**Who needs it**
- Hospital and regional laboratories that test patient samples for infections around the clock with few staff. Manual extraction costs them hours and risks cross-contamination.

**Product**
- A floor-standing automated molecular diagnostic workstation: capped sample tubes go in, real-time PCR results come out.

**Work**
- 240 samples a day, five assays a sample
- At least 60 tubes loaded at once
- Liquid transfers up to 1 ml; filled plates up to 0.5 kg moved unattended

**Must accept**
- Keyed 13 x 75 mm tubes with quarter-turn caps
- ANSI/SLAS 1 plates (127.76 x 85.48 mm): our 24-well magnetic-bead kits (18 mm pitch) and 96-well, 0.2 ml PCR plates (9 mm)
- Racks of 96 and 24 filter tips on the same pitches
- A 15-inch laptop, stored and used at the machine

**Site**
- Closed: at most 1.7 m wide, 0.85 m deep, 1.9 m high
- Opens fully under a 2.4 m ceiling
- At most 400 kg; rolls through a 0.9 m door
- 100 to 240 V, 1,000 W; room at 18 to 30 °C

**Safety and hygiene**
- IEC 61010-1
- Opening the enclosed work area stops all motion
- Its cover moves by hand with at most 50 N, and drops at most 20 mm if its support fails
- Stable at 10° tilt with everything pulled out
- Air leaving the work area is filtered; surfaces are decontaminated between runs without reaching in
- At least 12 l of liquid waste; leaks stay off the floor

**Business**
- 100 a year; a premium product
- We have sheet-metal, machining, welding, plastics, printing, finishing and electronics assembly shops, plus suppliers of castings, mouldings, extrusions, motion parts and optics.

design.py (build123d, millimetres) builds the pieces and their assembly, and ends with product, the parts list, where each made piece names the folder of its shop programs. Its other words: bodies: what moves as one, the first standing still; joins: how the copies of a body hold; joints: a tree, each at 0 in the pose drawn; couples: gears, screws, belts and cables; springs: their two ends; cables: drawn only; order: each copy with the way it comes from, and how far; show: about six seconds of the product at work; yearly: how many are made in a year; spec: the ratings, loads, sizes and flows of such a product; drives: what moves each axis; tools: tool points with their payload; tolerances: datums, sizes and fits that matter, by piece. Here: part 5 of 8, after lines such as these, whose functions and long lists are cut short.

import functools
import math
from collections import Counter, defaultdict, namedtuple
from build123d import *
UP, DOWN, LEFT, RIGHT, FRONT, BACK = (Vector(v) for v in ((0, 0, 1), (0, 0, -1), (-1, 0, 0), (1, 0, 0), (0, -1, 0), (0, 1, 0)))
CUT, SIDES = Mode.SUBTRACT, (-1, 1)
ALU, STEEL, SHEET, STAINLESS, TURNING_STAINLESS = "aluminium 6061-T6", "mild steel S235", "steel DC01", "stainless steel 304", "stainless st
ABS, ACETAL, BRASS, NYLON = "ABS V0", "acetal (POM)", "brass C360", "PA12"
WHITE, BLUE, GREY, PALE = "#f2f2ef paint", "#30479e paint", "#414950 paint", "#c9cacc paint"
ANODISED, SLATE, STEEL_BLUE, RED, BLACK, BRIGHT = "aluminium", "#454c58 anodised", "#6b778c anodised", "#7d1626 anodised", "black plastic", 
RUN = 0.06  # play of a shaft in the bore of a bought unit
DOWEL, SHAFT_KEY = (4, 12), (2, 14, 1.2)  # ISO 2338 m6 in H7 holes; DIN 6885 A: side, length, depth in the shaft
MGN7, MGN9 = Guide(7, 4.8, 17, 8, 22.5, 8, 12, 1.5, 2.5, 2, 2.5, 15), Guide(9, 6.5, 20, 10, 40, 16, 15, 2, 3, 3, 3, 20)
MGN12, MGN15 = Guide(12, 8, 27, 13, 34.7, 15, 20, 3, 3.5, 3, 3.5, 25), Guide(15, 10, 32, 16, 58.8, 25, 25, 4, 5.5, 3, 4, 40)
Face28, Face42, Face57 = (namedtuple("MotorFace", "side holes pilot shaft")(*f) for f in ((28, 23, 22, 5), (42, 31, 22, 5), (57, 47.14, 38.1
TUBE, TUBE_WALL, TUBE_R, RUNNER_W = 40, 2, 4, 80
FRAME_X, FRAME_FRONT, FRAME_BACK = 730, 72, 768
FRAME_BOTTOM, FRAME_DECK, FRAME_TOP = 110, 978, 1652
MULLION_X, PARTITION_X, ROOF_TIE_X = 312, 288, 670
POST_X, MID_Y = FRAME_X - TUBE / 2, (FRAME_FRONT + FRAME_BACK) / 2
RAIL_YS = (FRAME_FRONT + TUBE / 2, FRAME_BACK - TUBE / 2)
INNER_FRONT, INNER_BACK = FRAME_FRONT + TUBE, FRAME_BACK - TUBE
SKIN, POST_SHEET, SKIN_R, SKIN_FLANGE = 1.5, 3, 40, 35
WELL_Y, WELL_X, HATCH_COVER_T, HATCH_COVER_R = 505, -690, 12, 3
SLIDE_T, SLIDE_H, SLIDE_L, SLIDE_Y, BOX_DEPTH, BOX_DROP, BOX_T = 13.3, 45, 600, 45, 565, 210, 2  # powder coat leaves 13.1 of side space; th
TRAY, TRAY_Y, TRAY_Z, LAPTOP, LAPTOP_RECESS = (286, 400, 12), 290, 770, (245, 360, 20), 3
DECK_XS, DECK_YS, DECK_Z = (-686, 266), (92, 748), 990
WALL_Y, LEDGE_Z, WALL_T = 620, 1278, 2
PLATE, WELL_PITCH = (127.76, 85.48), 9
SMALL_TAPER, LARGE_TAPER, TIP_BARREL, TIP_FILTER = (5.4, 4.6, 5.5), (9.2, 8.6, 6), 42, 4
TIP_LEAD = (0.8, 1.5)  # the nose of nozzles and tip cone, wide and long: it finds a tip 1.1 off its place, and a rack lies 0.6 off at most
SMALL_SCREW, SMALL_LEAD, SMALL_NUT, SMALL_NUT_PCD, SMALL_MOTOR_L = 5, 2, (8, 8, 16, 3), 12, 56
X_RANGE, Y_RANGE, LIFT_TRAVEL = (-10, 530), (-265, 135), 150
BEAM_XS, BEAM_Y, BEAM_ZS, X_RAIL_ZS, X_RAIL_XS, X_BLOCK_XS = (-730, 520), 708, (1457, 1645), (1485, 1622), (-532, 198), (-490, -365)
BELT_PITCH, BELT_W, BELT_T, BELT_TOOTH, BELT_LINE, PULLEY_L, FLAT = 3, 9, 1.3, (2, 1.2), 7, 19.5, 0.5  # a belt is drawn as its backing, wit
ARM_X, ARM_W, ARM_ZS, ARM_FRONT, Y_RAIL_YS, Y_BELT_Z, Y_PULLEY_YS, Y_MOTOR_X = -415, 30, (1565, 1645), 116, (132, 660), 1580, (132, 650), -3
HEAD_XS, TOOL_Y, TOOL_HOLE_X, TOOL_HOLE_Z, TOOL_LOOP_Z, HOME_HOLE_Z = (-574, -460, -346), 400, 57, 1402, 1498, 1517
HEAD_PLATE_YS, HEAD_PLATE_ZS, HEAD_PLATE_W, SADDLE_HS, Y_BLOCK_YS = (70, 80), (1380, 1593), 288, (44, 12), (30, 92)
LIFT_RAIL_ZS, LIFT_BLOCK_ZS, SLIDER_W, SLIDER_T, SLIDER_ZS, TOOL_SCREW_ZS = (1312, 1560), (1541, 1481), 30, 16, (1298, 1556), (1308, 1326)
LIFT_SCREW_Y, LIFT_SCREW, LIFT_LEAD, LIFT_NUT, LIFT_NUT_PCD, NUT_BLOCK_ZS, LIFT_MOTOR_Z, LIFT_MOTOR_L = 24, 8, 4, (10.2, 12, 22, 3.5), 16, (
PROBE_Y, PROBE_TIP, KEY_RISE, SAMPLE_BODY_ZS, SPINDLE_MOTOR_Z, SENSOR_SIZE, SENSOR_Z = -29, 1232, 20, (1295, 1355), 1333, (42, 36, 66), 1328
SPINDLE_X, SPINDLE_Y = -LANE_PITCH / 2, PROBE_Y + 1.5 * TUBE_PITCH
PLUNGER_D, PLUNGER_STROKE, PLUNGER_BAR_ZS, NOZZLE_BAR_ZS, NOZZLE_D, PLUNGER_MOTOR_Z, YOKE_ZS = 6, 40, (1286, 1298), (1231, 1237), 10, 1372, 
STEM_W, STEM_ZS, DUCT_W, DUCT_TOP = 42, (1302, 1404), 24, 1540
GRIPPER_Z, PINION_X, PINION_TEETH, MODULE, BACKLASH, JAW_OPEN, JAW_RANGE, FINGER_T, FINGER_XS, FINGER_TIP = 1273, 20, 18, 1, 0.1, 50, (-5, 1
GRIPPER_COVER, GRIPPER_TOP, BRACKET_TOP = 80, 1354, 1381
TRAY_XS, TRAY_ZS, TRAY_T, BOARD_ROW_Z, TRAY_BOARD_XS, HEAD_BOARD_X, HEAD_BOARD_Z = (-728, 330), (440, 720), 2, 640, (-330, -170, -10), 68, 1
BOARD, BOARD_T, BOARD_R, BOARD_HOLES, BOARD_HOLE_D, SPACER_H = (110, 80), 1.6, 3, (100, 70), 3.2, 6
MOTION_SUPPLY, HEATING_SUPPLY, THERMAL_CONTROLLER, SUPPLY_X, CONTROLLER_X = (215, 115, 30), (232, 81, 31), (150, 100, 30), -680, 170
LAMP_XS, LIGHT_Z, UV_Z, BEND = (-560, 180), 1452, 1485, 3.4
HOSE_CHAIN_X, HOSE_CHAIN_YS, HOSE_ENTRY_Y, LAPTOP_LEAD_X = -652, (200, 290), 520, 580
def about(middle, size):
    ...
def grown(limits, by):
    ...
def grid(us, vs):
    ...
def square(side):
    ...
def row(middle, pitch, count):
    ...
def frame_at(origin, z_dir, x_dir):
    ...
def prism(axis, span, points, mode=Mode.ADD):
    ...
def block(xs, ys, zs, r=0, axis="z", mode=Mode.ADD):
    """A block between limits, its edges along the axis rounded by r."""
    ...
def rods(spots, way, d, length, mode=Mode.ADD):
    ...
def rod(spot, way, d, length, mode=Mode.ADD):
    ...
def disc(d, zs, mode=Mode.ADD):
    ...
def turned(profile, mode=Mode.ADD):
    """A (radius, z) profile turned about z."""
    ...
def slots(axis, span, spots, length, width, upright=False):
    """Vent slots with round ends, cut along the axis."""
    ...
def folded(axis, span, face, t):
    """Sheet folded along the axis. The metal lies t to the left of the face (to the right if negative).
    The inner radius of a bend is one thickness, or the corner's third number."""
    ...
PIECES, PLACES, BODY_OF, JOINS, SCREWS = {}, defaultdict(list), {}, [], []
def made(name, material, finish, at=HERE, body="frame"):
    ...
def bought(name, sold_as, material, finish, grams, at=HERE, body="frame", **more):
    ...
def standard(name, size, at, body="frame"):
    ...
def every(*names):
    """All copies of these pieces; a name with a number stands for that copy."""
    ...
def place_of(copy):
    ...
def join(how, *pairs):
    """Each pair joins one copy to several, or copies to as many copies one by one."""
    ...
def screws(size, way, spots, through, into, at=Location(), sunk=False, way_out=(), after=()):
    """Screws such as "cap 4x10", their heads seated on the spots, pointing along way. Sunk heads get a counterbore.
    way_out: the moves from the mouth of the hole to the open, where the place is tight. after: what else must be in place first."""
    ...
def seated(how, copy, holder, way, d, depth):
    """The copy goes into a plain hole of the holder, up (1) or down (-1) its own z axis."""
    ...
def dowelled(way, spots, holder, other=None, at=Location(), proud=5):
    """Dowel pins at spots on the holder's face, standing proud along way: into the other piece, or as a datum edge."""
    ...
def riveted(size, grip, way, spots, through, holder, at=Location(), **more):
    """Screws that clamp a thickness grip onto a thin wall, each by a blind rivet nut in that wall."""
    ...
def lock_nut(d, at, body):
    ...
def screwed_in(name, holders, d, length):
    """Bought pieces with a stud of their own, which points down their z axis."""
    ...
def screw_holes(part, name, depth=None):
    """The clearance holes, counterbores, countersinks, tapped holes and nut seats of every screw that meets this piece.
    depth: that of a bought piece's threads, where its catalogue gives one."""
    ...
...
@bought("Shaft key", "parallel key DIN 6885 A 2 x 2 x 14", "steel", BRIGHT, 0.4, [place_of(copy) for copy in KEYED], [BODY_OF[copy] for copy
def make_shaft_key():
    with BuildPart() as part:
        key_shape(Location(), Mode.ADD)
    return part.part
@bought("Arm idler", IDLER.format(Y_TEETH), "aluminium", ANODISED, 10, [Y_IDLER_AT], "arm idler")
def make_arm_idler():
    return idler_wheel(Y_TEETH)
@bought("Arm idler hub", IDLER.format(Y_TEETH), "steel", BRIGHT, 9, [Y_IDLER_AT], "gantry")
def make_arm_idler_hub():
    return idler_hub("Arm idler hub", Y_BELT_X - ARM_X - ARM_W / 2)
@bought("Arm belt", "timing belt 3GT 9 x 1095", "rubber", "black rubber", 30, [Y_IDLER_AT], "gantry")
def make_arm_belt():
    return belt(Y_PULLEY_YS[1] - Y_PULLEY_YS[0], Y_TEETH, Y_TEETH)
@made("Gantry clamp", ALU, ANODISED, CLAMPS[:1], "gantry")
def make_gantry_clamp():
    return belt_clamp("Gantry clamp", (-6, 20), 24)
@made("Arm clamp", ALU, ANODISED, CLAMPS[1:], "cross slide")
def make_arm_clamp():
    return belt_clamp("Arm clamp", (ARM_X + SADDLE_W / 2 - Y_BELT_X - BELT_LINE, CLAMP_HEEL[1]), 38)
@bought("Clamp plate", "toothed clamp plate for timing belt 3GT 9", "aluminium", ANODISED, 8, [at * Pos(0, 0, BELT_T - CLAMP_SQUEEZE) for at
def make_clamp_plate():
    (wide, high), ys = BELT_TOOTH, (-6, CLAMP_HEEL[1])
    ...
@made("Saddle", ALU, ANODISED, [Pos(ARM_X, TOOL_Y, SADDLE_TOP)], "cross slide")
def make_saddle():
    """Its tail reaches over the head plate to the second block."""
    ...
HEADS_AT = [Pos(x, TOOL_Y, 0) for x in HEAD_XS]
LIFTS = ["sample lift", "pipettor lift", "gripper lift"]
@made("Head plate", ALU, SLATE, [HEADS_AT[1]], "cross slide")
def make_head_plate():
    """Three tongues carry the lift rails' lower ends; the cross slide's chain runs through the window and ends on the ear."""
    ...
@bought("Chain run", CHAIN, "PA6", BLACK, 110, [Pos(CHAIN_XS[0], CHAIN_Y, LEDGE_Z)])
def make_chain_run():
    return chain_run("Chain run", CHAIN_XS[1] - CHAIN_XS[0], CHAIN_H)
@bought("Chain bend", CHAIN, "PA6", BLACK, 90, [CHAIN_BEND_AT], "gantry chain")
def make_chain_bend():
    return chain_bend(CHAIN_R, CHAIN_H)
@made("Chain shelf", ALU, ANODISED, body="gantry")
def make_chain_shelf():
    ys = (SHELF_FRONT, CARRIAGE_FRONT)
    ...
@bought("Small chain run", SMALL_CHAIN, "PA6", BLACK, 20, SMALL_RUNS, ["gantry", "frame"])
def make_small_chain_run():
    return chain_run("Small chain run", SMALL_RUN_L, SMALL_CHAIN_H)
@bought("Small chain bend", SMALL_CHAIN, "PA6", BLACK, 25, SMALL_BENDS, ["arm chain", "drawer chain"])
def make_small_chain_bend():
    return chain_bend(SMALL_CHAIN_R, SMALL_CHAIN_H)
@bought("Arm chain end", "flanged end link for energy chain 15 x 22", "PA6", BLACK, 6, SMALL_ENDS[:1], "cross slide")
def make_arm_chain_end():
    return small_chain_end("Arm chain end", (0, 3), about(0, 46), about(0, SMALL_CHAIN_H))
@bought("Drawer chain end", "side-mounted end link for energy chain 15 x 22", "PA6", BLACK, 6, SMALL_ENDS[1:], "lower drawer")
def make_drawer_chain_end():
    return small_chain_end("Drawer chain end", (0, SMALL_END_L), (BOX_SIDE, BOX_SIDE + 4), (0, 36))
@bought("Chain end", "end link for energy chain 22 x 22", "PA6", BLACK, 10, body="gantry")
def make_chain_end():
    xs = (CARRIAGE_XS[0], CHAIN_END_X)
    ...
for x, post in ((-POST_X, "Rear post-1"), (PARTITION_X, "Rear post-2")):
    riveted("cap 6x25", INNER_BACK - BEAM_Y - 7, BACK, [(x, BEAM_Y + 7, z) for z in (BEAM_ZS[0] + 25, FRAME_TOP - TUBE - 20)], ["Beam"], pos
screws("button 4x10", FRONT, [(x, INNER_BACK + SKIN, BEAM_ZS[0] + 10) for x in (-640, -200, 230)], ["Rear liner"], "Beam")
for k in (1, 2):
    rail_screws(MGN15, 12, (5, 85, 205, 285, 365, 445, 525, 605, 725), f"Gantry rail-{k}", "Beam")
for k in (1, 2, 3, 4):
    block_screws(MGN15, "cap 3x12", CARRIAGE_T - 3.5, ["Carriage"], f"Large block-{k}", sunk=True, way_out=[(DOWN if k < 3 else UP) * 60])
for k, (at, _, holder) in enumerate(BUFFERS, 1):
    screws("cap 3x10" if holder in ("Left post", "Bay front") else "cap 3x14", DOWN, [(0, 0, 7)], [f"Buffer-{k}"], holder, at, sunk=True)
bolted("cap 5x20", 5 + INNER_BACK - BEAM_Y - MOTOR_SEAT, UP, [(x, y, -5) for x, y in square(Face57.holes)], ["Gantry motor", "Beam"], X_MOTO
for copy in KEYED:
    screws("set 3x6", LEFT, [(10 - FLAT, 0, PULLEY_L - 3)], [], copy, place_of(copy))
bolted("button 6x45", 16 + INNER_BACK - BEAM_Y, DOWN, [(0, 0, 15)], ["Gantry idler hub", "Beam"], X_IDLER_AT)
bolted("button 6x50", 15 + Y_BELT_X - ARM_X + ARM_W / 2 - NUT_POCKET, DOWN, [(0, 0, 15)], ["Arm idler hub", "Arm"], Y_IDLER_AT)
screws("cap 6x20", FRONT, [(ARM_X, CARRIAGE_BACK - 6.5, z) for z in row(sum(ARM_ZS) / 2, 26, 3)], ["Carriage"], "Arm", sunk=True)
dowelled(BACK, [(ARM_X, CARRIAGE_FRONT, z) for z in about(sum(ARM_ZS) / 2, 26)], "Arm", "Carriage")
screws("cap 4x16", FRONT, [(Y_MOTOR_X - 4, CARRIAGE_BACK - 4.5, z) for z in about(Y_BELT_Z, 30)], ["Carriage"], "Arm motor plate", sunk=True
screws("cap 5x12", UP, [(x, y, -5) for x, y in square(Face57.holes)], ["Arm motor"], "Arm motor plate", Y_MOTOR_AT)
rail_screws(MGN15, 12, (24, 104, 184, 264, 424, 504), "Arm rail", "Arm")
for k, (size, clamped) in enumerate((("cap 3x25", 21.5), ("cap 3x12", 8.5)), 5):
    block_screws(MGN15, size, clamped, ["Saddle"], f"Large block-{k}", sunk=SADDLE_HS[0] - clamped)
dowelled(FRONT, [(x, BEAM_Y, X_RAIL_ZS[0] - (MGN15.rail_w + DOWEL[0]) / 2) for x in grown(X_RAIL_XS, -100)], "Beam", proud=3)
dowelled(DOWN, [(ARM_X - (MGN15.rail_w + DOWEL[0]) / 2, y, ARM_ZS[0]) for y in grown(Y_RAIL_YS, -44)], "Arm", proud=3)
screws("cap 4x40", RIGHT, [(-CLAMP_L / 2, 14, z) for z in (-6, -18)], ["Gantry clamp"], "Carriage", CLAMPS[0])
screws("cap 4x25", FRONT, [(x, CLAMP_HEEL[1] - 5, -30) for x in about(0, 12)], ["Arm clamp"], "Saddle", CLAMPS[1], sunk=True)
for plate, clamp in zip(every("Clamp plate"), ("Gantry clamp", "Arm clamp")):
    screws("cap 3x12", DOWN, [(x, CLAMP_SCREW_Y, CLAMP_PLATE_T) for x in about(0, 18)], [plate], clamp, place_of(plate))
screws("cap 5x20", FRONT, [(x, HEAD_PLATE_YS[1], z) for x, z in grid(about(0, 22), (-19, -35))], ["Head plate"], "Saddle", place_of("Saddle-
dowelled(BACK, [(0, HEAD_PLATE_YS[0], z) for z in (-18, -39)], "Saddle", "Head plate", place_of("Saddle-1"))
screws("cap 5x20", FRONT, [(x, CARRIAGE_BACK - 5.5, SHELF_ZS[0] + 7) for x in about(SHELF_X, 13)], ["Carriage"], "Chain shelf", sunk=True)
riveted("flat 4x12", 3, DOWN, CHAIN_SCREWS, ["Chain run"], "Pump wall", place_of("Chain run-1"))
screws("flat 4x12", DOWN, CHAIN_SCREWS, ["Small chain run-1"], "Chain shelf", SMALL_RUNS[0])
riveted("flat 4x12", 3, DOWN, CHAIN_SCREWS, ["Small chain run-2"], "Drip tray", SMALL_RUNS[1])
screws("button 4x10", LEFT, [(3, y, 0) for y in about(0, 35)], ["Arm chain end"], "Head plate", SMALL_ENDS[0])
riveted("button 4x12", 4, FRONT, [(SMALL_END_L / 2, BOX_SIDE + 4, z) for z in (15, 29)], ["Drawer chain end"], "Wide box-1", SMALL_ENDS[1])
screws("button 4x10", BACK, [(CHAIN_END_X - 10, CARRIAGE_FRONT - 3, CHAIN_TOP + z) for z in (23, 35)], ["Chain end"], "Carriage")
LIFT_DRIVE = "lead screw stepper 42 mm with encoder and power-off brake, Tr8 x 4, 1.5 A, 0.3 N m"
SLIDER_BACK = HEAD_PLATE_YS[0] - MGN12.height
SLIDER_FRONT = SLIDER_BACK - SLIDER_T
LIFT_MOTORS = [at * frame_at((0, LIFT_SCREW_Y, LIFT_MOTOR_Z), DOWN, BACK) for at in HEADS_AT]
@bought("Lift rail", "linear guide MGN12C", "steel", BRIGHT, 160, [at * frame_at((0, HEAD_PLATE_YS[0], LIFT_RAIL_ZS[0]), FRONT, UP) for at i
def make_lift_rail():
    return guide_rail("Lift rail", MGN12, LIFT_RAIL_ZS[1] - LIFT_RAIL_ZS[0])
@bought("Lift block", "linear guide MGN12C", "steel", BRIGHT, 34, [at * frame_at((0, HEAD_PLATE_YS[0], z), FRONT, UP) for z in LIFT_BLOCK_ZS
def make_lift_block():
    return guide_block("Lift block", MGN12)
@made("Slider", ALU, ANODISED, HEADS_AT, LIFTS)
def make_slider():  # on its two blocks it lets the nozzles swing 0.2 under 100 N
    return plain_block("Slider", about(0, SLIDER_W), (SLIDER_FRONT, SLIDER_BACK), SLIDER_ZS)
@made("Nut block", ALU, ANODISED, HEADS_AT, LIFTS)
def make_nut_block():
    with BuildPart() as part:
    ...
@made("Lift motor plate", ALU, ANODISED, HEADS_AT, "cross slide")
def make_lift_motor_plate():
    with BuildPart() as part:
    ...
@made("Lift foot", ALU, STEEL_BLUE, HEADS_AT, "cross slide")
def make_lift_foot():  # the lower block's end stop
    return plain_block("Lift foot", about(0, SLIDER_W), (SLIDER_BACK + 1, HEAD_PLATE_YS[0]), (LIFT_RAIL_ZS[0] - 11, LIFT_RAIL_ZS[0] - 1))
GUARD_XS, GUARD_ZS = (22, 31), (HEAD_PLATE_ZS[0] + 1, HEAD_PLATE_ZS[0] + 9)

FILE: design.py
@made("Lift guard", ALU, STEEL_BLUE, HEADS_AT[:1], "cross slide")
def make_lift_guard():  # keeps the hose and the leads off the sample lift's screw
    with BuildPart() as part:
        prism("z", GUARD_ZS, [(-GUARD_XS[1], HEAD_PLATE_YS[0]), (-GUARD_XS[1], -9, 12), (GUARD_XS[1], -9, 12), (GUARD_XS[1], HEAD_PLATE_YS[0])])
        block(about(0, 2 * GUARD_XS[0]), (-2, HEAD_PLATE_YS[1]), GUARD_ZS, 7, mode=CUT)
        screw_holes(part, "Lift guard")
    return part.part


@bought("Lift motor", LIFT_DRIVE, "steel", "black paint", 520, LIFT_MOTORS, "cross slide")
def make_lift_motor():
    return stepper_case("Lift motor", Face42, LIFT_MOTOR_L, LIFT_SCREW)


@bought("Lift screw", LIFT_DRIVE, STAINLESS, BRIGHT, 115, LIFT_MOTORS, [f"{lift} screw" for lift in LIFTS])
def make_lift_screw():
    return stepper_rotor(Face42, LIFT_SCREW, LIFT_MOTOR_Z - NUT_BLOCK_ZS[1] + LIFT_NUT[1] + LIFT_TRAVEL + 3)


@bought("Lift nut", LIFT_DRIVE, ACETAL, BLACK, 3, [at * Pos(0, LIFT_SCREW_Y, NUT_BLOCK_ZS[1]) for at in HEADS_AT], LIFTS)
def make_lift_nut():
    return lead_nut("Lift nut", LIFT_SCREW, *LIFT_NUT)


HOMES = ([(at * frame_at((-20, HEAD_PLATE_YS[0], LIFT_BLOCK_ZS[0] + 2), FRONT, UP), "cross slide", "Head plate") for at in HEADS_AT]
         + [(frame_at((X_BLOCK_XS[0] - 30, BEAM_Y, X_RAIL_ZS[1] - 23), FRONT, RIGHT), "frame", "Beam"),
            (frame_at((ARM_X - ARM_W / 2, TOOL_Y + HEAD_PLATE_YS[0] + Y_RANGE[1] - 16, ARM_ZS[0] + 9), LEFT, BACK), "gantry", "Arm"),
            (HEADS_AT[0] * frame_at((SPINDLE_X - 5, SPINDLE_Y + 15.5, SAMPLE_BODY_ZS[0]), DOWN, RIGHT), "sample lift", "Sample body")])


@bought("Home sensor", "inductive proximity sensor 8 x 22, 4 mm on any metal, 24 V", "PA6", "#d8a51d plastic", 6, [h[0] for h in HOMES], [h[1] for h in HOMES])
def make_home_sensor():
    return plain_block("Home sensor", (-6, 16), about(0, 8), (0, 5), 1)


for k, at in enumerate(HEADS_AT, 1):
    rail_screws(MGN12, 10, (24, 74, 124, 199), f"Lift rail-{k}", "Head plate")
    dowelled(FRONT, [((MGN12.rail_w + DOWEL[0]) / 2, HEAD_PLATE_YS[0], z) for z in (LIFT_RAIL_ZS[0] + 10, sum(LIFT_BLOCK_ZS) / 2)], "Head plate", at=at, proud=2.5)
    block_screws(MGN12, "cap 3x40", 37, [f"Nut block-{k}", f"Slider-{k}"], f"Lift block-{k}", sunk=True)
    block_screws(MGN12, "cap 3x16", SLIDER_T - 3, [f"Slider-{k}"], f"Lift block-{k + 3}", sunk=True)
    motor_screws(Face42, "cap 3x12", 8, f"Lift motor plate-{k}", f"Lift motor-{k}")
    screws("cap 4x20", FRONT, [(x, HEAD_PLATE_YS[1], LIFT_MOTOR_Z - 4) for x in about(0, 20)], ["Head plate"], f"Lift motor plate-{k}", at)
    nut_screws("cap 3x10", LIFT_NUT_PCD, LIFT_NUT[3], f"Lift nut-{k}", f"Nut block-{k}")
    screws("cap 3x16", BACK, [(x, SLIDER_BACK + 4.5, LIFT_RAIL_ZS[0] - 6) for x in about(0, 18)], [f"Lift foot-{k}"], "Head plate", at, sunk=True)
screws("cap 3x16", FRONT, [(x, HEAD_PLATE_YS[1], sum(GUARD_ZS) / 2) for x in about(0, sum(GUARD_XS))], ["Head plate"], "Lift guard", HEADS_AT[0])

# ---------------------------------------------------------------- sample head: probe and cap spindle

SAMPLE_AT, PIPETTOR_AT, GRIPPER_AT = HEADS_AT
GEARMOTOR, GEAR_SHAFT, GEAR_FLANGE = "planetary gearmotor 22 mm, stepper with encoder and rear shaft, 0.7 A, 1 N m, 1.5 N m peak, 120 rpm", (6, 22), (28, 21, 3)
GEARMOTORS = [SAMPLE_AT * frame_at((SPINDLE_X, SPINDLE_Y, SPINDLE_MOTOR_Z), DOWN, RIGHT), GRIPPER_AT * frame_at((PINION_X, 0, GRIPPER_Z), DOWN, RIGHT)]
NOSE_W, SHOULDER_Y, KEY_SCREW_Z = 12, PROBE_Y + 22, 12


@made("Sample body", ALU, SLATE, [SAMPLE_AT], "sample lift")
def make_sample_body():
    nose, wing, half, back = NOSE_W / 2, 31, SLIDER_W / 2, SHOULDER_Y + 6
    with BuildPart() as part:
        right = [(nose, PROBE_Y - 9), (nose, SHOULDER_Y, 6.5), (wing, SHOULDER_Y), (wing, back), (half, back, 6.5), (half, SLIDER_FRONT)]
        prism("z", SAMPLE_BODY_ZS, [*right, (-wing, SLIDER_FRONT, 6), *((-x, *rest) for x, *rest in right[2::-1])])
        block(about(0, 70), (back - 0.5, SLIDER_FRONT), (SPINDLE_MOTOR_Z, SAMPLE_BODY_ZS[1]), mode=CUT)
        rod((SPINDLE_X, SPINDLE_Y, SAMPLE_BODY_ZS[0]), UP, 15, 60, CUT)
        rod((0, PROBE_Y, SAMPLE_BODY_ZS[0]), UP, 6.1, 70, CUT)
        rod((SPINDLE_X, SPINDLE_Y, SPINDLE_MOTOR_Z - KEY_SCREW_Z), RIGHT, 5, half - SPINDLE_X, CUT)  # the way to the cap key's set screw
        screw_holes(part, "Sample body")
    return part.part


SENSOR_HOLES = [(17, side * 23) for side in SIDES]


@bought("Probe sensor", "optical sensor for liquid level, caps and tips, 24 V 1 W", "ABS", "#e9e9e6 plastic", 45,
        [SAMPLE_AT * frame_at((side * (NOSE_W / 2 + 0.5), SHOULDER_Y, SENSOR_Z), FRONT, RIGHT * side) for side in SIDES], "sample lift")
def make_probe_sensor():
    wide, deep, high = SENSOR_SIZE
    with BuildPart() as part:
        prism("z", (0, deep), [(0, -high / 2, 4), (wide, -high / 2, 14), (wide, high / 2, 14), (0, high / 2, 4)])
        fillet(part.faces().sort_by(Axis.Z)[-1].edges(), 2)
        prism("y", about(0, high), [(0, 0), (7, 0), (0, 7)], CUT)
        block((wide - 14, wide - 3), about(0, 15), (deep - 6, deep), mode=CUT)
        screw_holes(part, "Probe sensor")
    return part.part


SLEEVE_ZS, PROBE_TOP, FITTING_L = (PROBE_TIP + 10, PROBE_TIP + 46), 1375, 14
PROBE_AT = SAMPLE_AT * Pos(0, PROBE_Y, 0)


@made("Probe tube", STAINLESS, BRIGHT, [PROBE_AT * Pos(0, 0, SLEEVE_ZS[0] + 12)], "sample lift")
def make_probe_tube():
    zs = (0, PROBE_TOP - SLEEVE_ZS[0] - 12)
    with BuildPart() as part:
        disc(6, zs)
        screw_holes(part, "Probe tube")
        disc(3, zs, CUT)
    return part.part


@made("Probe sleeve", ABS, BLACK, [PROBE_AT * Pos(0, 0, SLEEVE_ZS[0])], "sample lift")
def make_probe_sleeve():
    return sleeve(9.5, 6.1, SLEEVE_ZS[1] - SLEEVE_ZS[0])


@bought("Probe collar", "set collar 6 x 18 x 10, M4", STAINLESS, BRIGHT, 16, [PROBE_AT * Pos(0, 0, SAMPLE_BODY_ZS[0] - 10)], "sample lift")
def make_probe_collar():  # takes the thrust of seating a tip
    with BuildPart() as part:
        add(sleeve(18, 6.05, 10))
        screw_holes(part, "Probe collar")
    return part.part


def tip_seat(taper, z):
    """The profile that goes into a tip, from its end at z upward: the nose, then the taper that seals."""
    (mouth, end, length), (wide, long) = taper, TIP_LEAD
    return [(end / 2 - wide, z), ((end + (mouth - end) * long / length) / 2, z + long), (mouth / 2, z + length)]


@made("Tip cone", BRASS, "brass", [PROBE_AT * Pos(0, 0, SLEEVE_ZS[0])], "sample lift")
def make_tip_cone():
    """The stripper's slot takes the neck between taper and flange."""
    tip = PROBE_TIP - SLEEVE_ZS[0]
    with BuildPart() as part:
        turned([(1, tip), *tip_seat(SMALL_TAPER, tip), (SMALL_TAPER[0] / 2, -1), (4, -1), (4, 0), (3, 0), (3, 12), (1, 12)])
    return part.part


@bought("Probe fitting", "push-in fitting M4 for 3 mm tube, with seal", STAINLESS, BRIGHT, 4, [PROBE_AT * Pos(0, 0, PROBE_TOP)], "sample lift")
def make_probe_fitting():
    with BuildPart() as part:
        turned([(1, -5), (2, -5), (2, 0), (4, 0), (4, FITTING_L), (1, FITTING_L)])
    return part.part


@bought("Gearmotor", GEARMOTOR, "steel", BRIGHT, 105, GEARMOTORS, ["sample lift", "gripper lift"])
def make_gearmotor():
    with BuildPart() as part:
        block(about(0, GEAR_FLANGE[0]), about(0, GEAR_FLANGE[0]), (-GEAR_FLANGE[2], 0), 3)
        disc(22, (-52, 0))
        disc(14, (0, 1.5))
        disc(GEAR_SHAFT[0] + RUN, (-10, 2), CUT)
        screw_holes(part, "Gearmotor")
    return part.part


@bought("Gearmotor shaft", GEARMOTOR, "steel", BRIGHT, 7, GEARMOTORS, ["cap spindle", "pinion"])
def make_gearmotor_shaft():
    d, length = GEAR_SHAFT
    with BuildPart() as part:
        disc(d, (-10 + RUN, length))
        block((d / 2 - FLAT, d), about(0, d), (3, length), mode=CUT)
    return part.part


KEY_L, KEY_PIN = SPINDLE_MOTOR_Z - PROBE_TIP - KEY_RISE, 2.5
KEY_PIN_Z, FLAG_Z = KEY_L - 4, SPINDLE_MOTOR_Z - SAMPLE_BODY_ZS[0] + 2.5  # the second pin is the flag that the spindle's home sensor sees

@made("Cap key", TURNING_STAINLESS, BRIGHT, GEARMOTORS[:1], "cap spindle")
def make_cap_key():  # stands behind the probe
    with BuildPart() as part:
        turned([(3.05, 2.5), (6, 2.5), (6, KEY_L - 34), (3, KEY_L - 31), (3, KEY_L - 1), (2, KEY_L), (0, KEY_L), (0, GEAR_SHAFT[1] + 2), (3.05, GEAR_SHAFT[1] + 2)])
        rod((0, -3, KEY_PIN_Z), BACK, KEY_PIN, 6, CUT)
        rod((0, -6, FLAG_Z), BACK, KEY_PIN, 12, CUT)
        screw_holes(part, "Cap key")
    return part.part


@standard("Key pin", "ISO2338 2.5x10", [GEARMOTORS[0] * frame_at((0, y, z), BACK, RIGHT) for y, z in ((-5, KEY_PIN_Z), (-10, FLAG_Z))], "cap spindle")
def make_key_pin():
    with BuildPart() as part:
        disc(KEY_PIN, (0, 10))
    return part.part


def tool_screws(k, tool):
    """Two dowels set the tool plumb, and two screws hold it."""
    dowelled(FRONT, [(x, SLIDER_FRONT, sum(TOOL_SCREW_ZS) / 2) for x in about(0, 20)], f"Slider-{k}", tool, HEADS_AT[k - 1])
    screws("cap 5x20", FRONT, [(0, SLIDER_BACK - 5.5, z) for z in TOOL_SCREW_ZS], [f"Slider-{k}"], tool, HEADS_AT[k - 1], sunk=True)


tool_screws(1, "Sample body")
for k in (1, 2):
    screws("cap 3x30", DOWN, [(x, y, 25) for x, y in SENSOR_HOLES], [f"Probe sensor-{k}"], "Sample body", place_of(f"Probe sensor-{k}"), sunk=True)
screws("set 4x6", BACK, [(0, PROBE_Y - 9, SENSOR_Z)], [], "Sample body", SAMPLE_AT)
screws("set 4x6", BACK, [(0, -9, 5)], [], "Probe collar", place_of("Probe collar-1"))
screws("set 3x4", LEFT, [(7 - FLAT, 0, KEY_SCREW_Z)], [], "Cap key", GEARMOTORS[0], way_out=[RIGHT * 40], after=["Gearmotor shaft-1"])
for k, (at, _, holder) in enumerate(HOMES, 1):
    screws("button 3x10", DOWN, [(0, 0, 5)], [f"Home sensor-{k}"], holder, at)
join("glue", ("Probe tube", "Probe sleeve"), ("Tip cone", "Probe sleeve"))
join("press", ("Key pin", "Cap key"))  # an m6 pin in a reamed hole, with retaining compound
screwed_in("Probe fitting", every("Probe tube"), 4, 5)

# ---------------------------------------------------------------- six-channel pipettor

CHANNELS = [PIPETTOR_AT * Pos(x, 0, 0) for x in row(0, 2 * WELL_PITCH, 6)]
SPINE_Y, SPINE_W, YOKE_FRONT, PLUNGER_RAIL_ZS = MGN7.height + 11, STEM_W - 4, -15, (1297, 1364)


@made("Spine", ALU, ANODISED, [PIPETTOR_AT], "pipettor lift")
def make_spine():
    half, knee = SPINE_W / 2, PLUNGER_RAIL_ZS[0] - 1
    with BuildPart() as part:
        right = [(4, NOZZLE_BAR_ZS[1]), (4, knee, 6.5), (half, knee), (half, PLUNGER_MOTOR_Z)]
        prism("y", (SPINE_Y, SLIDER_FRONT), right + [(-x, *rest) for x, *rest in right[::-1]])
        block(about(0, SPINE_W), (YOKE_FRONT - 1, SPINE_Y), (PLUNGER_MOTOR_Z - 6, PLUNGER_MOTOR_Z))
        disc(Face28.pilot + 0.1, about(PLUNGER_MOTOR_Z - 3, 6), CUT)
        screw_holes(part, "Spine")
    return part.part


@bought("Plunger rail", "linear guide MGN7C", "steel", BRIGHT, 15, [PIPETTOR_AT * frame_at((0, SPINE_Y, PLUNGER_RAIL_ZS[0]), FRONT, UP)], "pipettor lift")
def make_plunger_rail():
    return guide_rail("Plunger rail", MGN7, PLUNGER_RAIL_ZS[1] - PLUNGER_RAIL_ZS[0])


small_guide_block([PIPETTOR_AT * frame_at((0, SPINE_Y, sum(YOKE_ZS) / 2), FRONT, UP)], "plungers")
motor, nut = small_drive(PIPETTOR_AT * frame_at((0, 0, PLUNGER_MOTOR_Z), DOWN, RIGHT), PIPETTOR_AT * Pos(0, 0, YOKE_ZS[1]), "pipettor lift", "plungers")


@bought("Plunger screw", SMALL_DRIVE, STAINLESS, BRIGHT, 25, [place_of(motor)], "plunger screw")
def make_plunger_screw():
    return stepper_rotor(Face28, SMALL_SCREW, PLUNGER_MOTOR_Z - YOKE_ZS[1] + SMALL_NUT[1] + PLUNGER_STROKE + 2)


@made("Yoke", ALU, ANODISED, [PIPETTOR_AT], "plungers")
def make_yoke():
    with BuildPart() as part:
        block(about(0, 20), (YOKE_FRONT, SPINE_Y - MGN7.height), YOKE_ZS)
        block(about(0, 20), (YOKE_FRONT, YOKE_FRONT + 6), (PLUNGER_BAR_ZS[1], YOKE_ZS[0]))
        disc(SMALL_NUT[0] + 0.2, YOKE_ZS, CUT)
        screw_holes(part, "Yoke")
    return part.part


@made("Plunger bar", ALU, "#8a8d94 anodised", [PIPETTOR_AT], "plungers")
def make_plunger_bar():
    with BuildPart() as part:
        block(about(0, 102), (YOKE_FRONT, 6), PLUNGER_BAR_ZS, 2)
        rods([(x, 0, PLUNGER_BAR_ZS[0]) for x in row(0, 2 * WELL_PITCH, 6)], UP, PLUNGER_D + 0.05, 12, CUT)
        screw_holes(part, "Plunger bar")
    return part.part


NOZZLE_TOP, NOZZLE_L, NOZZLE_FLANGE, PLUNGER_END, SEAL_PLATE_T = NOZZLE_BAR_ZS[1], 15, (12, 2.5), NOZZLE_BAR_ZS[0] - 1, 2


@made("Plunger", TURNING_STAINLESS, BRIGHT, [at * Pos(0, 0, PLUNGER_END) for at in CHANNELS], "plungers")
def make_plunger():
    with BuildPart() as part:
        disc(PLUNGER_D, (0, PLUNGER_BAR_ZS[1] - PLUNGER_END))
        chamfer(part.edges().filter_by(GeomType.CIRCLE), 0.6)
    return part.part


@made("Nozzle bar", ALU, "#6a6d72 anodised", [PIPETTOR_AT], "pipettor lift")
def make_nozzle_bar():
    spots = [(x, 0, NOZZLE_TOP) for x in row(0, 2 * WELL_PITCH, 6)]
    with BuildPart() as part:
        prism("z", NOZZLE_BAR_ZS, [(-53, -8, 2), (53, -8, 2), (53, 8, 2), (8, SLIDER_FRONT, 2), (-8, SLIDER_FRONT, 2), (-53, 8, 2)])
        rods(spots, DOWN, NOZZLE_D, 6, CUT)
        rods(spots, DOWN, NOZZLE_FLANGE[0] + 0.2, NOZZLE_FLANGE[1], CUT)
        screw_holes(part, "Nozzle bar")
    return part.part


@made("Nozzle", TURNING_STAINLESS, BRIGHT, [at * Pos(0, 0, NOZZLE_TOP) for at in CHANNELS], "pipettor lift")
def make_nozzle():
    """It drops into the bar under the seal plate. The chute's fork takes the neck above the taper."""
    seat, inside, gland = NOZZLE_D / 2 - 0.03, PLUNGER_D / 2 + 0.1, 3.85  # the O-ring is squeezed 15%
    rim, under, bar = NOZZLE_FLANGE[0] / 2, -NOZZLE_FLANGE[1], NOZZLE_BAR_ZS[0] - NOZZLE_TOP
    with BuildPart() as part:
        taper = [(LARGE_TAPER[0] / 2, bar), *tip_seat(LARGE_TAPER, -NOZZLE_L)[::-1]]
        turned([(gland, 0), (rim, 0), (rim, under), (seat, under), (seat, bar + 0.5), *taper, (inside, -NOZZLE_L), (inside, -1.3), (gland, -1.3)])
    return part.part


@made("Seal plate", STAINLESS, BRIGHT, [PIPETTOR_AT], "pipettor lift")
def make_seal_plate():  # comes off to change a seal or a nozzle
    with BuildPart() as part:
        block(about(0, 106), about(0, 16), (NOZZLE_TOP, NOZZLE_TOP + SEAL_PLATE_T), 2)
        rods([(x, 0, NOZZLE_TOP) for x in row(0, 2 * WELL_PITCH, 6)], UP, PLUNGER_D + 0.5, SEAL_PLATE_T, CUT)
        screw_holes(part, "Seal plate")
    return part.part


@standard("Plunger seal", "ORING 6x1", [at * Pos(0, 0, NOZZLE_TOP - 0.65) for at in CHANNELS], "pipettor lift")
def make_plunger_seal():
    with BuildPart() as part:
        Torus(3.5, 0.5)
    return part.part


@made("Stem cover", NYLON, WHITE, [PIPETTOR_AT], "pipettor lift")
def make_stem_cover():
    front, (low, top) = YOKE_FRONT - 4, STEM_ZS
    with BuildPart() as part:
        block(about(0, STEM_W), (front, SLIDER_FRONT - 2), STEM_ZS, 2)
        block(about(0, DUCT_W), (front, -3), (top - 1, DUCT_TOP), 2)
        block(about(0, Face28.side + 1), (-Face28.side / 2 - 0.5, SLIDER_FRONT), (PLUNGER_MOTOR_Z, PLUNGER_MOTOR_Z + SMALL_MOTOR_L + 1), mode=CUT)
        block(about(0, SPINE_W), (front + 2, SLIDER_FRONT), (low, top - 2), mode=CUT)
        block(about(0, STEM_W), (SPINE_Y - 2, SLIDER_FRONT), (PLUNGER_MOTOR_Z, top), mode=CUT)
        block(about(0, DUCT_W - 4), (front + 2, -3), (top, DUCT_TOP - 2), mode=CUT)
        screw_holes(part, "Stem cover")
    return part.part


tool_screws(2, "Spine")
rail_screws(MGN7, 6, (5, 20, 35), "Plunger rail", "Spine")
block_screws(MGN7, "cap 2x25", 23, ["Yoke"], "Small block-2", sunk=True)
motor_screws(Face28, "cap 2.5x10", 6, "Spine", motor)
small_nut_screws(nut, "Yoke")
screws("cap 3x20", UP, [(x, YOKE_FRONT + 3, PLUNGER_BAR_ZS[0]) for x in about(0, 8)], ["Plunger bar"], "Yoke", PIPETTOR_AT)
screws("flat 3x12", UP, [(0, y, NOZZLE_BAR_ZS[0]) for y in (SPINE_Y + 5, SLIDER_FRONT - 6)], ["Nozzle bar"], "Spine", PIPETTOR_AT)
screws("button 3x14", BACK, [(x, -PLUNGER_D / 2 - 14, sum(PLUNGER_BAR_ZS) / 2) for x in row(0, 2 * WELL_PITCH, 6)], [], "Plunger bar", PIPETTOR_AT)
for side in SIDES:
    screws("button 3x8", LEFT * side, [(side * STEM_W / 2, SPINE_Y + 11, 1352)], ["Stem cover"], "Spine", PIPETTOR_AT)
screws("cap 2.5x6", DOWN, [(x, 0, NOZZLE_TOP + SEAL_PLATE_T) for x in row(0, 2 * WELL_PITCH, 5)], ["Seal plate"], "Nozzle bar", PIPETTOR_AT)

# ---------------------------------------------------------------- plate gripper

GRIPPER_BASE_T, JAW_H, JAW_RAIL_X, PITCH_R = 6, 10, 22, MODULE * PINION_TEETH / 2
JAW_TOP = GRIPPER_Z - GRIPPER_BASE_T - MGN9.height
JAWS = [GRIPPER_AT * Pos(PINION_X, 0, 0) * Rot(0, 0, turn) for turn in (0, 180)]
JAW_NAMES, JAW_END, RACK_GAPS = ["front jaw", "rear jaw"], 20, range(-5, 5)
PRESSURE_ANGLE = math.radians(20)


@made("Gripper base", ALU, STEEL_BLUE, [GRIPPER_AT], "gripper lift")
def make_gripper_base():
    with BuildPart() as part:
        block((-24, 60), (-SLIDER_FRONT, SLIDER_FRONT), (GRIPPER_Z - GRIPPER_BASE_T, GRIPPER_Z), 3)
        rod((PINION_X, 0, GRIPPER_Z), DOWN, 14.1, GRIPPER_BASE_T, CUT)
        screw_holes(part, "Gripper base")
    return part.part


BRAKE_ZS = (-68, -52)  # behind the gearmotor's face


@bought("Gripper brake", "power-off brake 22 x 16 for the gearmotor's rear shaft, holds 1 N m at its output, 24 V 3 W", "steel", BRIGHT, 45, GEARMOTORS[1:], "gripper lift")
def make_gripper_brake():  # keeps the pads closed without power; the rear shaft in it is left off
    with BuildPart() as part:
        disc(22, BRAKE_ZS)
        screw_holes(part, "Gripper brake")
    return part.part


@made("Gripper back", ALU, ANODISED, [GRIPPER_AT], "gripper lift")
def make_gripper_back():
    return plain_block("Gripper back", about(0, SLIDER_W), (SLIDER_FRONT - 12, SLIDER_FRONT), (GRIPPER_Z, GRIPPER_TOP - 4))


@made("Gripper cover", NYLON, WHITE, [GRIPPER_AT], "gripper lift")
def make_gripper_cover():
    half, back = GRIPPER_COVER / 2, SLIDER_FRONT - 0.5
    with BuildPart() as part:
        prism("y", (-half, back), [(-half, GRIPPER_Z + 0.3, 16), (half, GRIPPER_Z + 0.3), (half, GRIPPER_TOP, 1), (-half - 16, GRIPPER_TOP, 1), (-half - 16, GRIPPER_TOP - 7, 1), (-half, GRIPPER_TOP - 7, 3)])
        prism("y", (2 - half, back), [(2 - half, GRIPPER_Z + 2.3, 14), (-22, GRIPPER_Z + 2.3), (-22, GRIPPER_Z), (half - 2, GRIPPER_Z), (half - 2, GRIPPER_TOP - 4), (2 - half, GRIPPER_TOP - 4)], CUT)
        rod((half - 9, 0, GRIPPER_TOP), DOWN, 10, 4, CUT)
        block((half - 20, half - 17), about(0, 14), (GRIPPER_TOP - 1, BRACKET_TOP))  # the lead is tied to this tab
        screw_holes(part, "Gripper cover")
    return part.part


@made("Cover bracket", ALU, STEEL_BLUE, [GRIPPER_AT], "gripper lift")
def make_cover_bracket():
    half, ys = SLIDER_W / 2, (SLIDER_FRONT - 12, SLIDER_FRONT - 0.5)
    with BuildPart() as part:
        prism("y", ys, [(-half, GRIPPER_TOP), (half, GRIPPER_TOP), (half, BRACKET_TOP), (-54, BRACKET_TOP, 1), (-54, GRIPPER_TOP + 9, 1), (-half, GRIPPER_TOP + 9, 3.5)])
        block((-54, half), (ys[0], ys[0] + 2), about(BRACKET_TOP - 9, 4), mode=CUT)
        screw_holes(part, "Cover bracket")
    return part.part


JAW_RAIL_L, JAW_RAIL_Y, JAW_BLOCK_Y = 70, -31, -2  # the rail is screwed down by the first and last of its four holes, which the block leaves free


@bought("Jaw rail", "linear guide MGN9H", "steel", BRIGHT, 23, [at * frame_at((JAW_RAIL_X, JAW_RAIL_Y, GRIPPER_Z - GRIPPER_BASE_T), DOWN, BACK) for at in JAWS], "gripper lift")
def make_jaw_rail():
    return guide_rail("Jaw rail", MGN9, JAW_RAIL_L)

@bought("Jaw block", "linear guide MGN9H", "steel", BRIGHT, 26, [at * Pos(JAW_BLOCK_Y - JAW_RAIL_Y, 0, 0) for at in PLACES["Jaw rail"]], JAW_NAMES)
def make_jaw_block():  # the grip takes a seventh of its static moments, the drive's peak half
    return guide_block("Jaw block", MGN9)


@made("Jaw", BRASS, "nickel", JAWS, JAW_NAMES)
def make_jaw(teeth=True):
    zs, lean = (JAW_TOP - JAW_H, JAW_TOP), math.tan(PRESSURE_ANGLE)
    with BuildPart() as part:
        block((PITCH_R - MODULE, JAW_RAIL_X + 12), (-JAW_OPEN, JAW_END), zs)
        for k in RACK_GAPS if teeth else ():
            y, half = k * math.pi * MODULE, math.pi * MODULE / 4
            flanks = [(PITCH_R + depth * MODULE, half - depth * MODULE * lean) for depth in (-1, 1.25)]
            prism("z", zs, [(x, y + w) for x, w in flanks] + [(x, y - w) for x, w in flanks[::-1]], CUT)
        screw_holes(part, "Jaw")
    return part.part


PINION_ZS = (GRIPPER_BASE_T + 0.5, GRIPPER_Z - JAW_TOP + 1, GRIPPER_Z - JAW_TOP + 9)


@made("Pinion", TURNING_STAINLESS, BRIGHT, GEARMOTORS[1:], "pinion")
def make_pinion(teeth=True):
    base, root, tip = PITCH_R * math.cos(PRESSURE_ANGLE), PITCH_R - 1.25 * MODULE, PITCH_R + MODULE
    involute = lambda r: math.tan(a := math.acos(min(base / r, 1))) - a
    half = lambda r: (math.pi * MODULE / 2 - BACKLASH) / (2 * PITCH_R) + involute(PITCH_R) - involute(r)
    radii = [root, base, (base + PITCH_R) / 2, PITCH_R, PITCH_R + MODULE / 2, tip]
    tooth = [(r, -half(r)) for r in radii] + [(r, half(r)) for r in radii[::-1]]
    with BuildPart() as part:
        if teeth:
            prism("z", PINION_ZS[1:], [(r * math.cos(a + k * math.tau / PINION_TEETH), r * math.sin(a + k * math.tau / PINION_TEETH)) for k in range(PINION_TEETH) for r, a in tooth])
        else:
            disc(2 * tip, PINION_ZS[1:])
        disc(13, PINION_ZS[:2])
        disc(GEAR_SHAFT[0] + 0.05, PINION_ZS[::2], CUT)
        screw_holes(part, "Pinion")
    return part.part


def finger(name, side, arm):
    """A frame that hangs from its jaw; arm reaches across to a jaw on the far side."""
    (left, right), top, ys = FINGER_XS, JAW_TOP + 3, (side * JAW_OPEN, side * (JAW_OPEN + FINGER_T))
    with BuildPart() as part:
        prism("y", ys, [(left, FINGER_TIP, 2), (right, FINGER_TIP, 2), (right - 12, top, 6), *(arm or [(left, top, 2)])])
        prism("y", ys, [(left + 6, FINGER_TIP + 11, 3), (right - 9, FINGER_TIP + 11, 3), (right - 15, top - 18, 3), (left + 6, top - 18, 3)], CUT)
        screw_holes(part, name)
    return part.part


@made("Front finger", STAINLESS, BRIGHT, [GRIPPER_AT], "front jaw")
def make_front_finger():
    return finger("Front finger", -1, None)


@made("Rear finger", STAINLESS, BRIGHT, [GRIPPER_AT], "rear jaw")
def make_rear_finger():
    return finger("Rear finger", 1, [(-14, JAW_TOP + 3, 2), (-14, JAW_TOP - 22, 2), (FINGER_XS[0], JAW_TOP - 22, 4)])


@made("Finger pad", "rubber", "black rubber", [GRIPPER_AT * Pos(sum(FINGER_XS) / 2, side * (JAW_OPEN - 1.5), FINGER_TIP + 5) for side in SIDES], JAW_NAMES)
def make_finger_pad():
    with BuildPart() as part:
        block(about(0, 38), about(0, 3), about(0, 8), 1, "y")
    return part.part


tool_screws(3, "Gripper back")
screws("cap 2x8", UP, [(0, y, BRAKE_ZS[1] - 5) for y in about(0, 15)], ["Gripper brake"], "Gearmotor-2", GEARMOTORS[1], sunk=True)
screws("flat 4x16", UP, [(x, SLIDER_FRONT - 6, GRIPPER_Z - GRIPPER_BASE_T) for x in (-2, 10)], ["Gripper base"], "Gripper back", GRIPPER_AT)
screws("cap 3x30", DOWN, [(x, SLIDER_FRONT - 6, GRIPPER_TOP + 20) for x in about(0, 18)], ["Cover bracket", "Gripper cover"], "Gripper back", GRIPPER_AT, sunk=True)
for k, (holder, jaw) in enumerate((("Sample body", "Front finger"), ("Gripper base", "Rear finger")), 1):
    screws("cap 3x8", UP, [(x, y, -GEAR_FLANGE[2]) for x, y in square(GEAR_FLANGE[1])], [f"Gearmotor-{k}"], holder, GEARMOTORS[k - 1])
    rail_screws(MGN9, 8, about(JAW_RAIL_L / 2, 3 * MGN9.pitch), f"Jaw rail-{k}", "Gripper base")
    block_screws(MGN9, "cap 3x8", JAW_H - 4.5, [f"Jaw-{k}"], f"Jaw block-{k}", sunk=True)
    stops = grown(JAW_RANGE, (MGN9.block_l + DOWEL[0]) / 2 + 0.3)  # the block's end stops
    dowelled(DOWN, [(JAW_RAIL_X + 8, JAW_BLOCK_Y + y, GRIPPER_Z - GRIPPER_BASE_T) for y in stops], "Gripper base", at=JAWS[k - 1], proud=6.5)
    screws("button 3x10", BACK, [(x, -JAW_OPEN - FINGER_T, JAW_TOP - JAW_H / 2) for x in about(JAW_RAIL_X, 12)], [jaw], f"Jaw-{k}", JAWS[k - 1])
    join("glue", (f"Finger pad-{k}", jaw))  # nitrile, with cyanoacrylate
screws("set 3x4", LEFT, [(7 - FLAT, 0, PINION_ZS[0] + 4)], [], "Pinion", GEARMOTORS[1])


# ---------------------------------------------------------------- electrics


@made("Electronics tray", "galvanised steel DX51D", "zinc steel")
def make_electronics_tray():
    with BuildPart() as part:
        block(TRAY_XS, (INNER_BACK - TRAY_T, INNER_BACK), TRAY_ZS, 4, "y")
        slots("y", about(INNER_BACK, 10), grid(row(-70, 130, 5), row(490, 20, 3)), 100, 8)
        screw_holes(part, "Electronics tray")
    return part.part


def on_tray(x, z, lift=0):
    return frame_at((x, INNER_BACK + lift, z), BACK, LEFT)


def housed(name, size):
    """A cased unit on z = 0 with a terminal strip at its -x end."""
    (long, wide, high), strip = size, 16
    with BuildPart() as part:
        block(about(0, long), about(0, wide), (0, high))
        block((-long / 2, strip - long / 2), about(0, wide), (high - 12, high), mode=CUT)
        slots("z", (high - 2, high), grid(row(10, 14, 8), [0]), wide - 30, 5, upright=True)
        screw_holes(part, name)
    return part.part


UNITS = {"Motion supply": (on_tray(SUPPLY_X + MOTION_SUPPLY[0] / 2, BOARD_ROW_Z), MOTION_SUPPLY), "Heating supply": (on_tray(SUPPLY_X + HEATING_SUPPLY[0] / 2, 500), HEATING_SUPPLY),
         "Thermal controller": (on_tray(CONTROLLER_X, BOARD_ROW_Z), THERMAL_CONTROLLER)}


@bought("Motion supply", "enclosed power supply RSP-320-24 with power-factor correction, 100-240 V to 24 V 13.4 A", "aluminium", ANODISED, 900, [UNITS["Motion supply"][0]])
def make_motion_supply():
    return housed("Motion supply", MOTION_SUPPLY)


@bought("Heating supply", "enclosed power supply UHP-500-24, 100-240 V to 24 V 20.9 A", "aluminium", ANODISED, 900, [UNITS["Heating supply"][0]])
def make_heating_supply():
    return housed("Heating supply", HEATING_SUPPLY)


@bought("Thermal controller", "Peltier and heater controller, four channels with thermistor inputs, fused 24 V outlets, RS-485, 24 V 18 A", "aluminium", "black paint", 450, [UNITS["Thermal controller"][0]])
def make_thermal_controller():
    return housed("Thermal controller", THERMAL_CONTROLLER)


FUSE_AT, FUSE_L, FEED_ZS = on_tray(-421, 480), 38, (480, 590)  # the two 24 V rails leave their supplies at these heights


@bought("Heating fuse", "blade fuse holder with fuse, 32 V 20 A", "PA6", BLACK, 25, [FUSE_AT])
def make_heating_fuse():
    return plain_block("Heating fuse", about(0, FUSE_L), about(0, 20), (0, 24), 3)


def bare_board():
    with BuildPart() as part:
        block(about(0, BOARD[0]), about(0, BOARD[1]), (0, BOARD_T), BOARD_R)
        rods([(x, y, 0) for x, y in BOARD_FIXINGS], UP, BOARD_HOLE_D, BOARD_T, CUT)
    return part.part


BOARD_FIXINGS = grid(about(0, BOARD_HOLES[0]), about(0, BOARD_HOLES[1]))
BOARDS_AT = [on_tray(x, BOARD_ROW_Z, SPACER_H) for x in TRAY_BOARD_XS] + [HEADS_AT[1] * frame_at((side * HEAD_BOARD_X, HEAD_PLATE_YS[1] + SPACER_H, HEAD_BOARD_Z), BACK, LEFT) for side in SIDES]
BOARD_BODIES = ["frame"] * 3 + ["cross slide"] * 2


@made("Safety board", "FR4", "green plastic", BOARDS_AT[:1])
def make_safety_board():
    return bare_board()


@made("Axis board", "FR4", "green plastic", BOARDS_AT[1:], BOARD_BODIES[1:])
def make_axis_board():
    return bare_board()


@standard("Board stand-off", "STANDOFF M3x8", [at * Pos(x, y, -SPACER_H - TRAY_T) for at in BOARDS_AT[:3] for x, y in BOARD_FIXINGS])
def make_board_stand_off():
    return sleeve(4.2, 3, SPACER_H + TRAY_T)


@bought("Board spacer", "nylon spacer 6 x 3.2 x 6", "PA6", "white plastic", 0.2, [at * Pos(x, y, -SPACER_H) for at in BOARDS_AT[3:] for x, y in BOARD_FIXINGS], "cross slide")
def make_board_spacer():
    return sleeve(6, BOARD_HOLE_D, SPACER_H)


def panel_socket(name, size, mouth):
    """It is screwed into the well from outside, its flange on z = 0."""
    wide, high, deep = size
    with BuildPart() as part:
        block(about(0, wide + 22), about(0, high + 5), (0, 3), 8)
        block(about(0, wide), about(0, high), (-deep, 0))
        block(about(0, mouth[0]), about(high / 2 - mouth[1] / 2 - 4, mouth[1]), (-12, 3), 2, mode=CUT)
        screw_holes(part, name)
    return part.part


@bought("Mains inlet", "IEC 60320 C14 inlet with switch, two fuses and filter, 250 V 10 A", "PA6", BLACK, 70, [INLET_AT])
def make_mains_inlet():
    return panel_socket("Mains inlet", INLET, (24, 16))


@bought("Network socket", "RJ45 panel coupler", "PA6", BLACK, 15, [SOCKET_AT])
def make_network_socket():
    return panel_socket("Network socket", SOCKET, (12, 11))


def lamp_foot(z):
    for x in grown(LAMP_XS, -10):
        block(about(x, 20), (FRAME_FRONT, FRAME_FRONT + 4), about(z, 20))


@bought("Light bar", "LED light bar 700 mm, 24 V 10 W", "aluminium", "white plastic", 220)
def make_light_bar():
    with BuildPart() as part:
        block(grown(LAMP_XS, -20), (FRAME_FRONT, FRAME_FRONT + 14), about(LIGHT_Z, 20), 4, "x")
        lamp_foot(LIGHT_Z)
        screw_holes(part, "Light bar")
    return part.part


@bought("UV lamp", "germicidal lamp fitting with ballast, 254 nm, 24 V 30 W", "aluminium", PALE, 420)
def make_uv_lamp():
    with BuildPart() as part:
        block(grown(LAMP_XS, -20), (FRAME_FRONT, FRAME_FRONT + 12), about(UV_Z, 30))
        for x in grown(LAMP_XS, -30):
            block(about(x, 20), (FRAME_FRONT, FRAME_FRONT + 32), about(UV_Z, 22), 4, "x")
        rod((LAMP_XS[0] + 30, FRAME_FRONT + 22, UV_Z), RIGHT, 16, LAMP_XS[1] - LAMP_XS[0] - 60)
        lamp_foot(UV_Z)
        screw_holes(part, "UV lamp")
    return part.part


@bought("Exhaust fan", "axial fan 120 x 25, 24 V 5 W", "PA6", BLACK, 180, [frame_at((EXHAUST_X, FRAME_BACK, EXHAUST_Z), FRONT, RIGHT)])
def make_exhaust_fan():  # draws the heat of cycler and supplies out of the base
    return axial_fan("Exhaust fan", EXHAUST[0], (0, EXHAUST[2]))


# Protective earth: a stud of its own in each sheet near the mains, and a screw of its own in deck and frame. The other
# steel panels are left bare under their screws, which bond them to the frame.
STUDS = {"Electronics tray": (on_tray(-430, 710), TRAY_T), "Connector well": (frame_at((WELL_X + WALL_T, 560, 1050), RIGHT, DOWN), WALL_T),
         "Lower rear cover": (frame_at((-560, FRAME_BACK, 800), FRONT, LEFT), SKIN)}
DECK_LUG, FRAME_LUG = frame_at((-614, 722, DECK_Z), UP, LEFT), frame_at((TUBE - FRAME_X, RAIL_YS[1], 800), RIGHT, FRONT)


@standard("Earth stud", "STUD M4x10", [at * Pos(0, 0, -t) for at, t in STUDS.values()])
def make_earth_stud():
    with BuildPart() as part:
        turned([(0, 0), (2, 0), (2, 9.5), (1.5, 10), (0, 10)])
    return part.part


@bought("Earth lug", "ring terminal M4 with toothed washer", "copper", "tin", 1, [*(at for at, _ in STUDS.values()), DECK_LUG, FRAME_LUG])
def make_earth_lug():
    with BuildPart() as part:
        disc(9, (0, 1))
        block(about(0, 4), (0, 14), (0, 1))
        block(about(0, 4), (7, 14), (0, 4))
        screw_holes(part, "Earth lug")
    return part.part


MAINS, PATCH, MAINS_X, EARTH_XS, TERMINAL_H = 8, 5, -408, (-453, -445), 12  # two cables across, and where mains and earth wires pass the tray's edge
GUARD_BOX = (-510, -392), (INNER_BACK + 4, INNER_BACK + 34), (455, 701)


@made("Terminal cover", "galvanised steel DX51D", "zinc steel")
def make_terminal_cover():
    """It shuts in the terminals of both supplies; no gap takes a finger."""
    (left, right), (edge, back), (low, top) = GUARD_BOX
    with BuildPart() as part:
        folded("z", (low + 4, top - 4), [(left + 4, back), (right, back), (right, edge)], -SKIN)
        folded("z", (505, 578), [(right, edge + 10), (right, INNER_BACK + SKIN), (right + 22, INNER_BACK + SKIN)], -SKIN)
        folded("z", (544, 579), [(left, edge), (left, back), (left + 20, back)], -SKIN)
        folded("x", (left + 4, right - 4), [(edge, low), (back, low), (back, top), (edge, top)], SKIN)
        for xs, d in (([MAINS_X], MAINS + 3), (EARTH_XS, 5)):
            slots("z", about(top, 10), grid(xs, [edge]), 32, d, upright=True)
        slots("x", about(right, 10), grid([edge], FEED_ZS), 28, 10)
        screw_holes(part, "Terminal cover")
    return part.part


ENTRY_SEAL_T = 2


@made("Entry seal", "rubber EPDM", "black rubber")
def make_entry_seal():  # lies over the slots in the cover's top, and closes round the mains cable and the earth wires
    (_, right), (_, back), (_, top) = GUARD_BOX
    with BuildPart() as part:
        block((EARTH_XS[0] - 10, right - 4), (INNER_BACK + 2, back - 4), (top, top + ENTRY_SEAL_T), 2)
        for x, y, d in ((MAINS_X, 0, MAINS), (EARTH_XS[0], 0, 3), (EARTH_XS[1], 4, 3)):
            rod((x, INNER_BACK + TERMINAL_H + y, top), UP, d, ENTRY_SEAL_T, CUT)
    return part.part


def cable_clip(name, d, height):
    """The cable runs along y."""
    with BuildPart() as part:
        block(about(0, d + 4), about(0, 10), (0, height + d / 2 + 2))
        block((0, d / 2 + 12), about(0, 10), (0, 2))
        rod((0, -5, height), BACK, d, 10, CUT)
        screw_holes(part, name)
    return part.part


@bought("Mains clip", "cable clamp for 8 mm cable", "PA6", BLACK, 2, [frame_at((MAINS_X, INNER_BACK, 712), BACK, RIGHT)])
def make_mains_clip():
    return cable_clip("Mains clip", MAINS, TERMINAL_H)


CLIP_H, LAPTOP_CLIPS = LAPTOP[2] / 2 - LAPTOP_RECESS, [SWIVEL_AT * Pos(0, LAPTOP[1] / 2 + 10, TRAY[2]), Pos(LAPTOP_LEAD_X, 490, TRAY_Z + SWIVEL_FOOT),
                                                     frame_at((ROOF_TIE_X - 10, 330, FRAME_TOP - TUBE), DOWN, RIGHT)]


@bought("Laptop clip", "cable clamp for 5 mm cable", "PA6", BLACK, 1, LAPTOP_CLIPS, ["laptop tray", "laptop drawer", "frame"])
def make_laptop_clip():
    return cable_clip("Laptop clip", PATCH, CLIP_H)


for x, leg in ((-POST_X, "Rear leg-1"), (MULLION_X, "Rear leg-2")):
    riveted("button 5x10", TRAY_T, BACK, [(x, INNER_BACK - TRAY_T, z) for z in grown(TRAY_ZS, -30)], ["Electronics tray"], leg)
for name, (at, (long, wide, _)) in UNITS.items():
    screws("button 4x6", UP, [(x, y, -TRAY_T) for x, y in grid(about(0, long - 65), about(0, 50))], ["Electronics tray"], name, at)
feet = iter(every("Board stand-off", "Board spacer"))
for at, board, body in zip(BOARDS_AT, every("Safety board", "Axis board"), BOARD_BODIES):
    for (x, y), foot in zip(BOARD_FIXINGS, feet):
        if body == "frame":
            seated("press", foot, "Electronics tray", 1, 4.2, TRAY_T)
            screws("button 3x6", DOWN, [(x, y, BOARD_T)], [board], foot, at)
        else:
            screws("button 3x12", DOWN, [(x, y, BOARD_T)], [board, foot], "Head plate", at)
for name, z in (("Light bar", LIGHT_Z), ("UV lamp", UV_Z)):
    riveted("button 4x12", 4, FRONT, [(x, FRAME_FRONT + 4, z) for x in grown(LAMP_XS, -10)], [name], "Header")
for stud, (holder, (at, t)) in zip(every("Earth stud"), STUDS.items()):
    seated("press", stud, holder, 1, 4, t)
    lock_nut(4, at * Pos(0, 0, 1), "frame")
screws("button 4x8", DOWN, [(0, 0, 1)], ["Earth lug-4"], "Deck plate", DECK_LUG)
riveted("button 4x10", 1, DOWN, [(0, 0, 1)], ["Earth lug-5"], "Rear leg-1", FRAME_LUG)
for name, at, size in (("Mains inlet", INLET_AT, INLET), ("Network socket", SOCKET_AT, SOCKET)):
    riveted("button 3x10", 3, DOWN, [(x, 0, 3) for x in about(0, size[0] + 12)], [name], "Connector well", at)
screws("tapping 4.2x13", UP, [(x, y, -SKIN) for x, y in square(EXHAUST[1])], ["Lower rear cover"], "Exhaust fan", place_of("Exhaust fan-1"))
riveted("button 4x10", 2, DOWN, [(MAINS / 2 + 7, 0, 2)], ["Mains clip"], "Electronics tray", place_of("Mains clip-1"))
screws("tapping 3.5x9.5", DOWN, [(PATCH / 2 + 7, 0, 2)], ["Laptop clip-1"], "Laptop tray", LAPTOP_CLIPS[0])
for k, holder in ((2, "Laptop box"), (3, "Tie-7")):
    riveted("button 3x10", 2, DOWN, [(PATCH / 2 + 7, 0, 2)], [f"Laptop clip-{k}"], holder, LAPTOP_CLIPS[k - 1])
riveted("button 4x10", SKIN, FRONT, [(GUARD_BOX[0][1] + 13, INNER_BACK + SKIN, z) for z in (528, 566)], ["Terminal cover"], "Electronics tray")
screws("button 4x8", UP, [(x, 0, -TRAY_T) for x in about(0, 24)], ["Electronics tray"], "Heating fuse", FUSE_AT)
join("glue", ("Entry seal", "Terminal cover"))

# ---------------------------------------------------------------- what the drawers hold

BOX_FLOOR = BOX_T - BOX_DROP
BOTTLES = [DRAWER_AT["lower drawer"] * Pos(x, 400, BOX_FLOOR) for x in row(-60, 130, 4)]


def bottle(size, neck):
    wide, deep, high = size
    with BuildPart() as part:
        block(about(0, wide), about(0, deep), (0, high - 30), 22)
        fillet(part.faces().sort_by(Axis.Z)[-1].edges(), 18)
        disc(neck, (high - 30, high))
        block(about(0, wide - 4), about(0, deep - 4), (2, high - 48), 20, mode=CUT)
        disc(neck - 10, (high - 50, high), CUT)
    return part.part
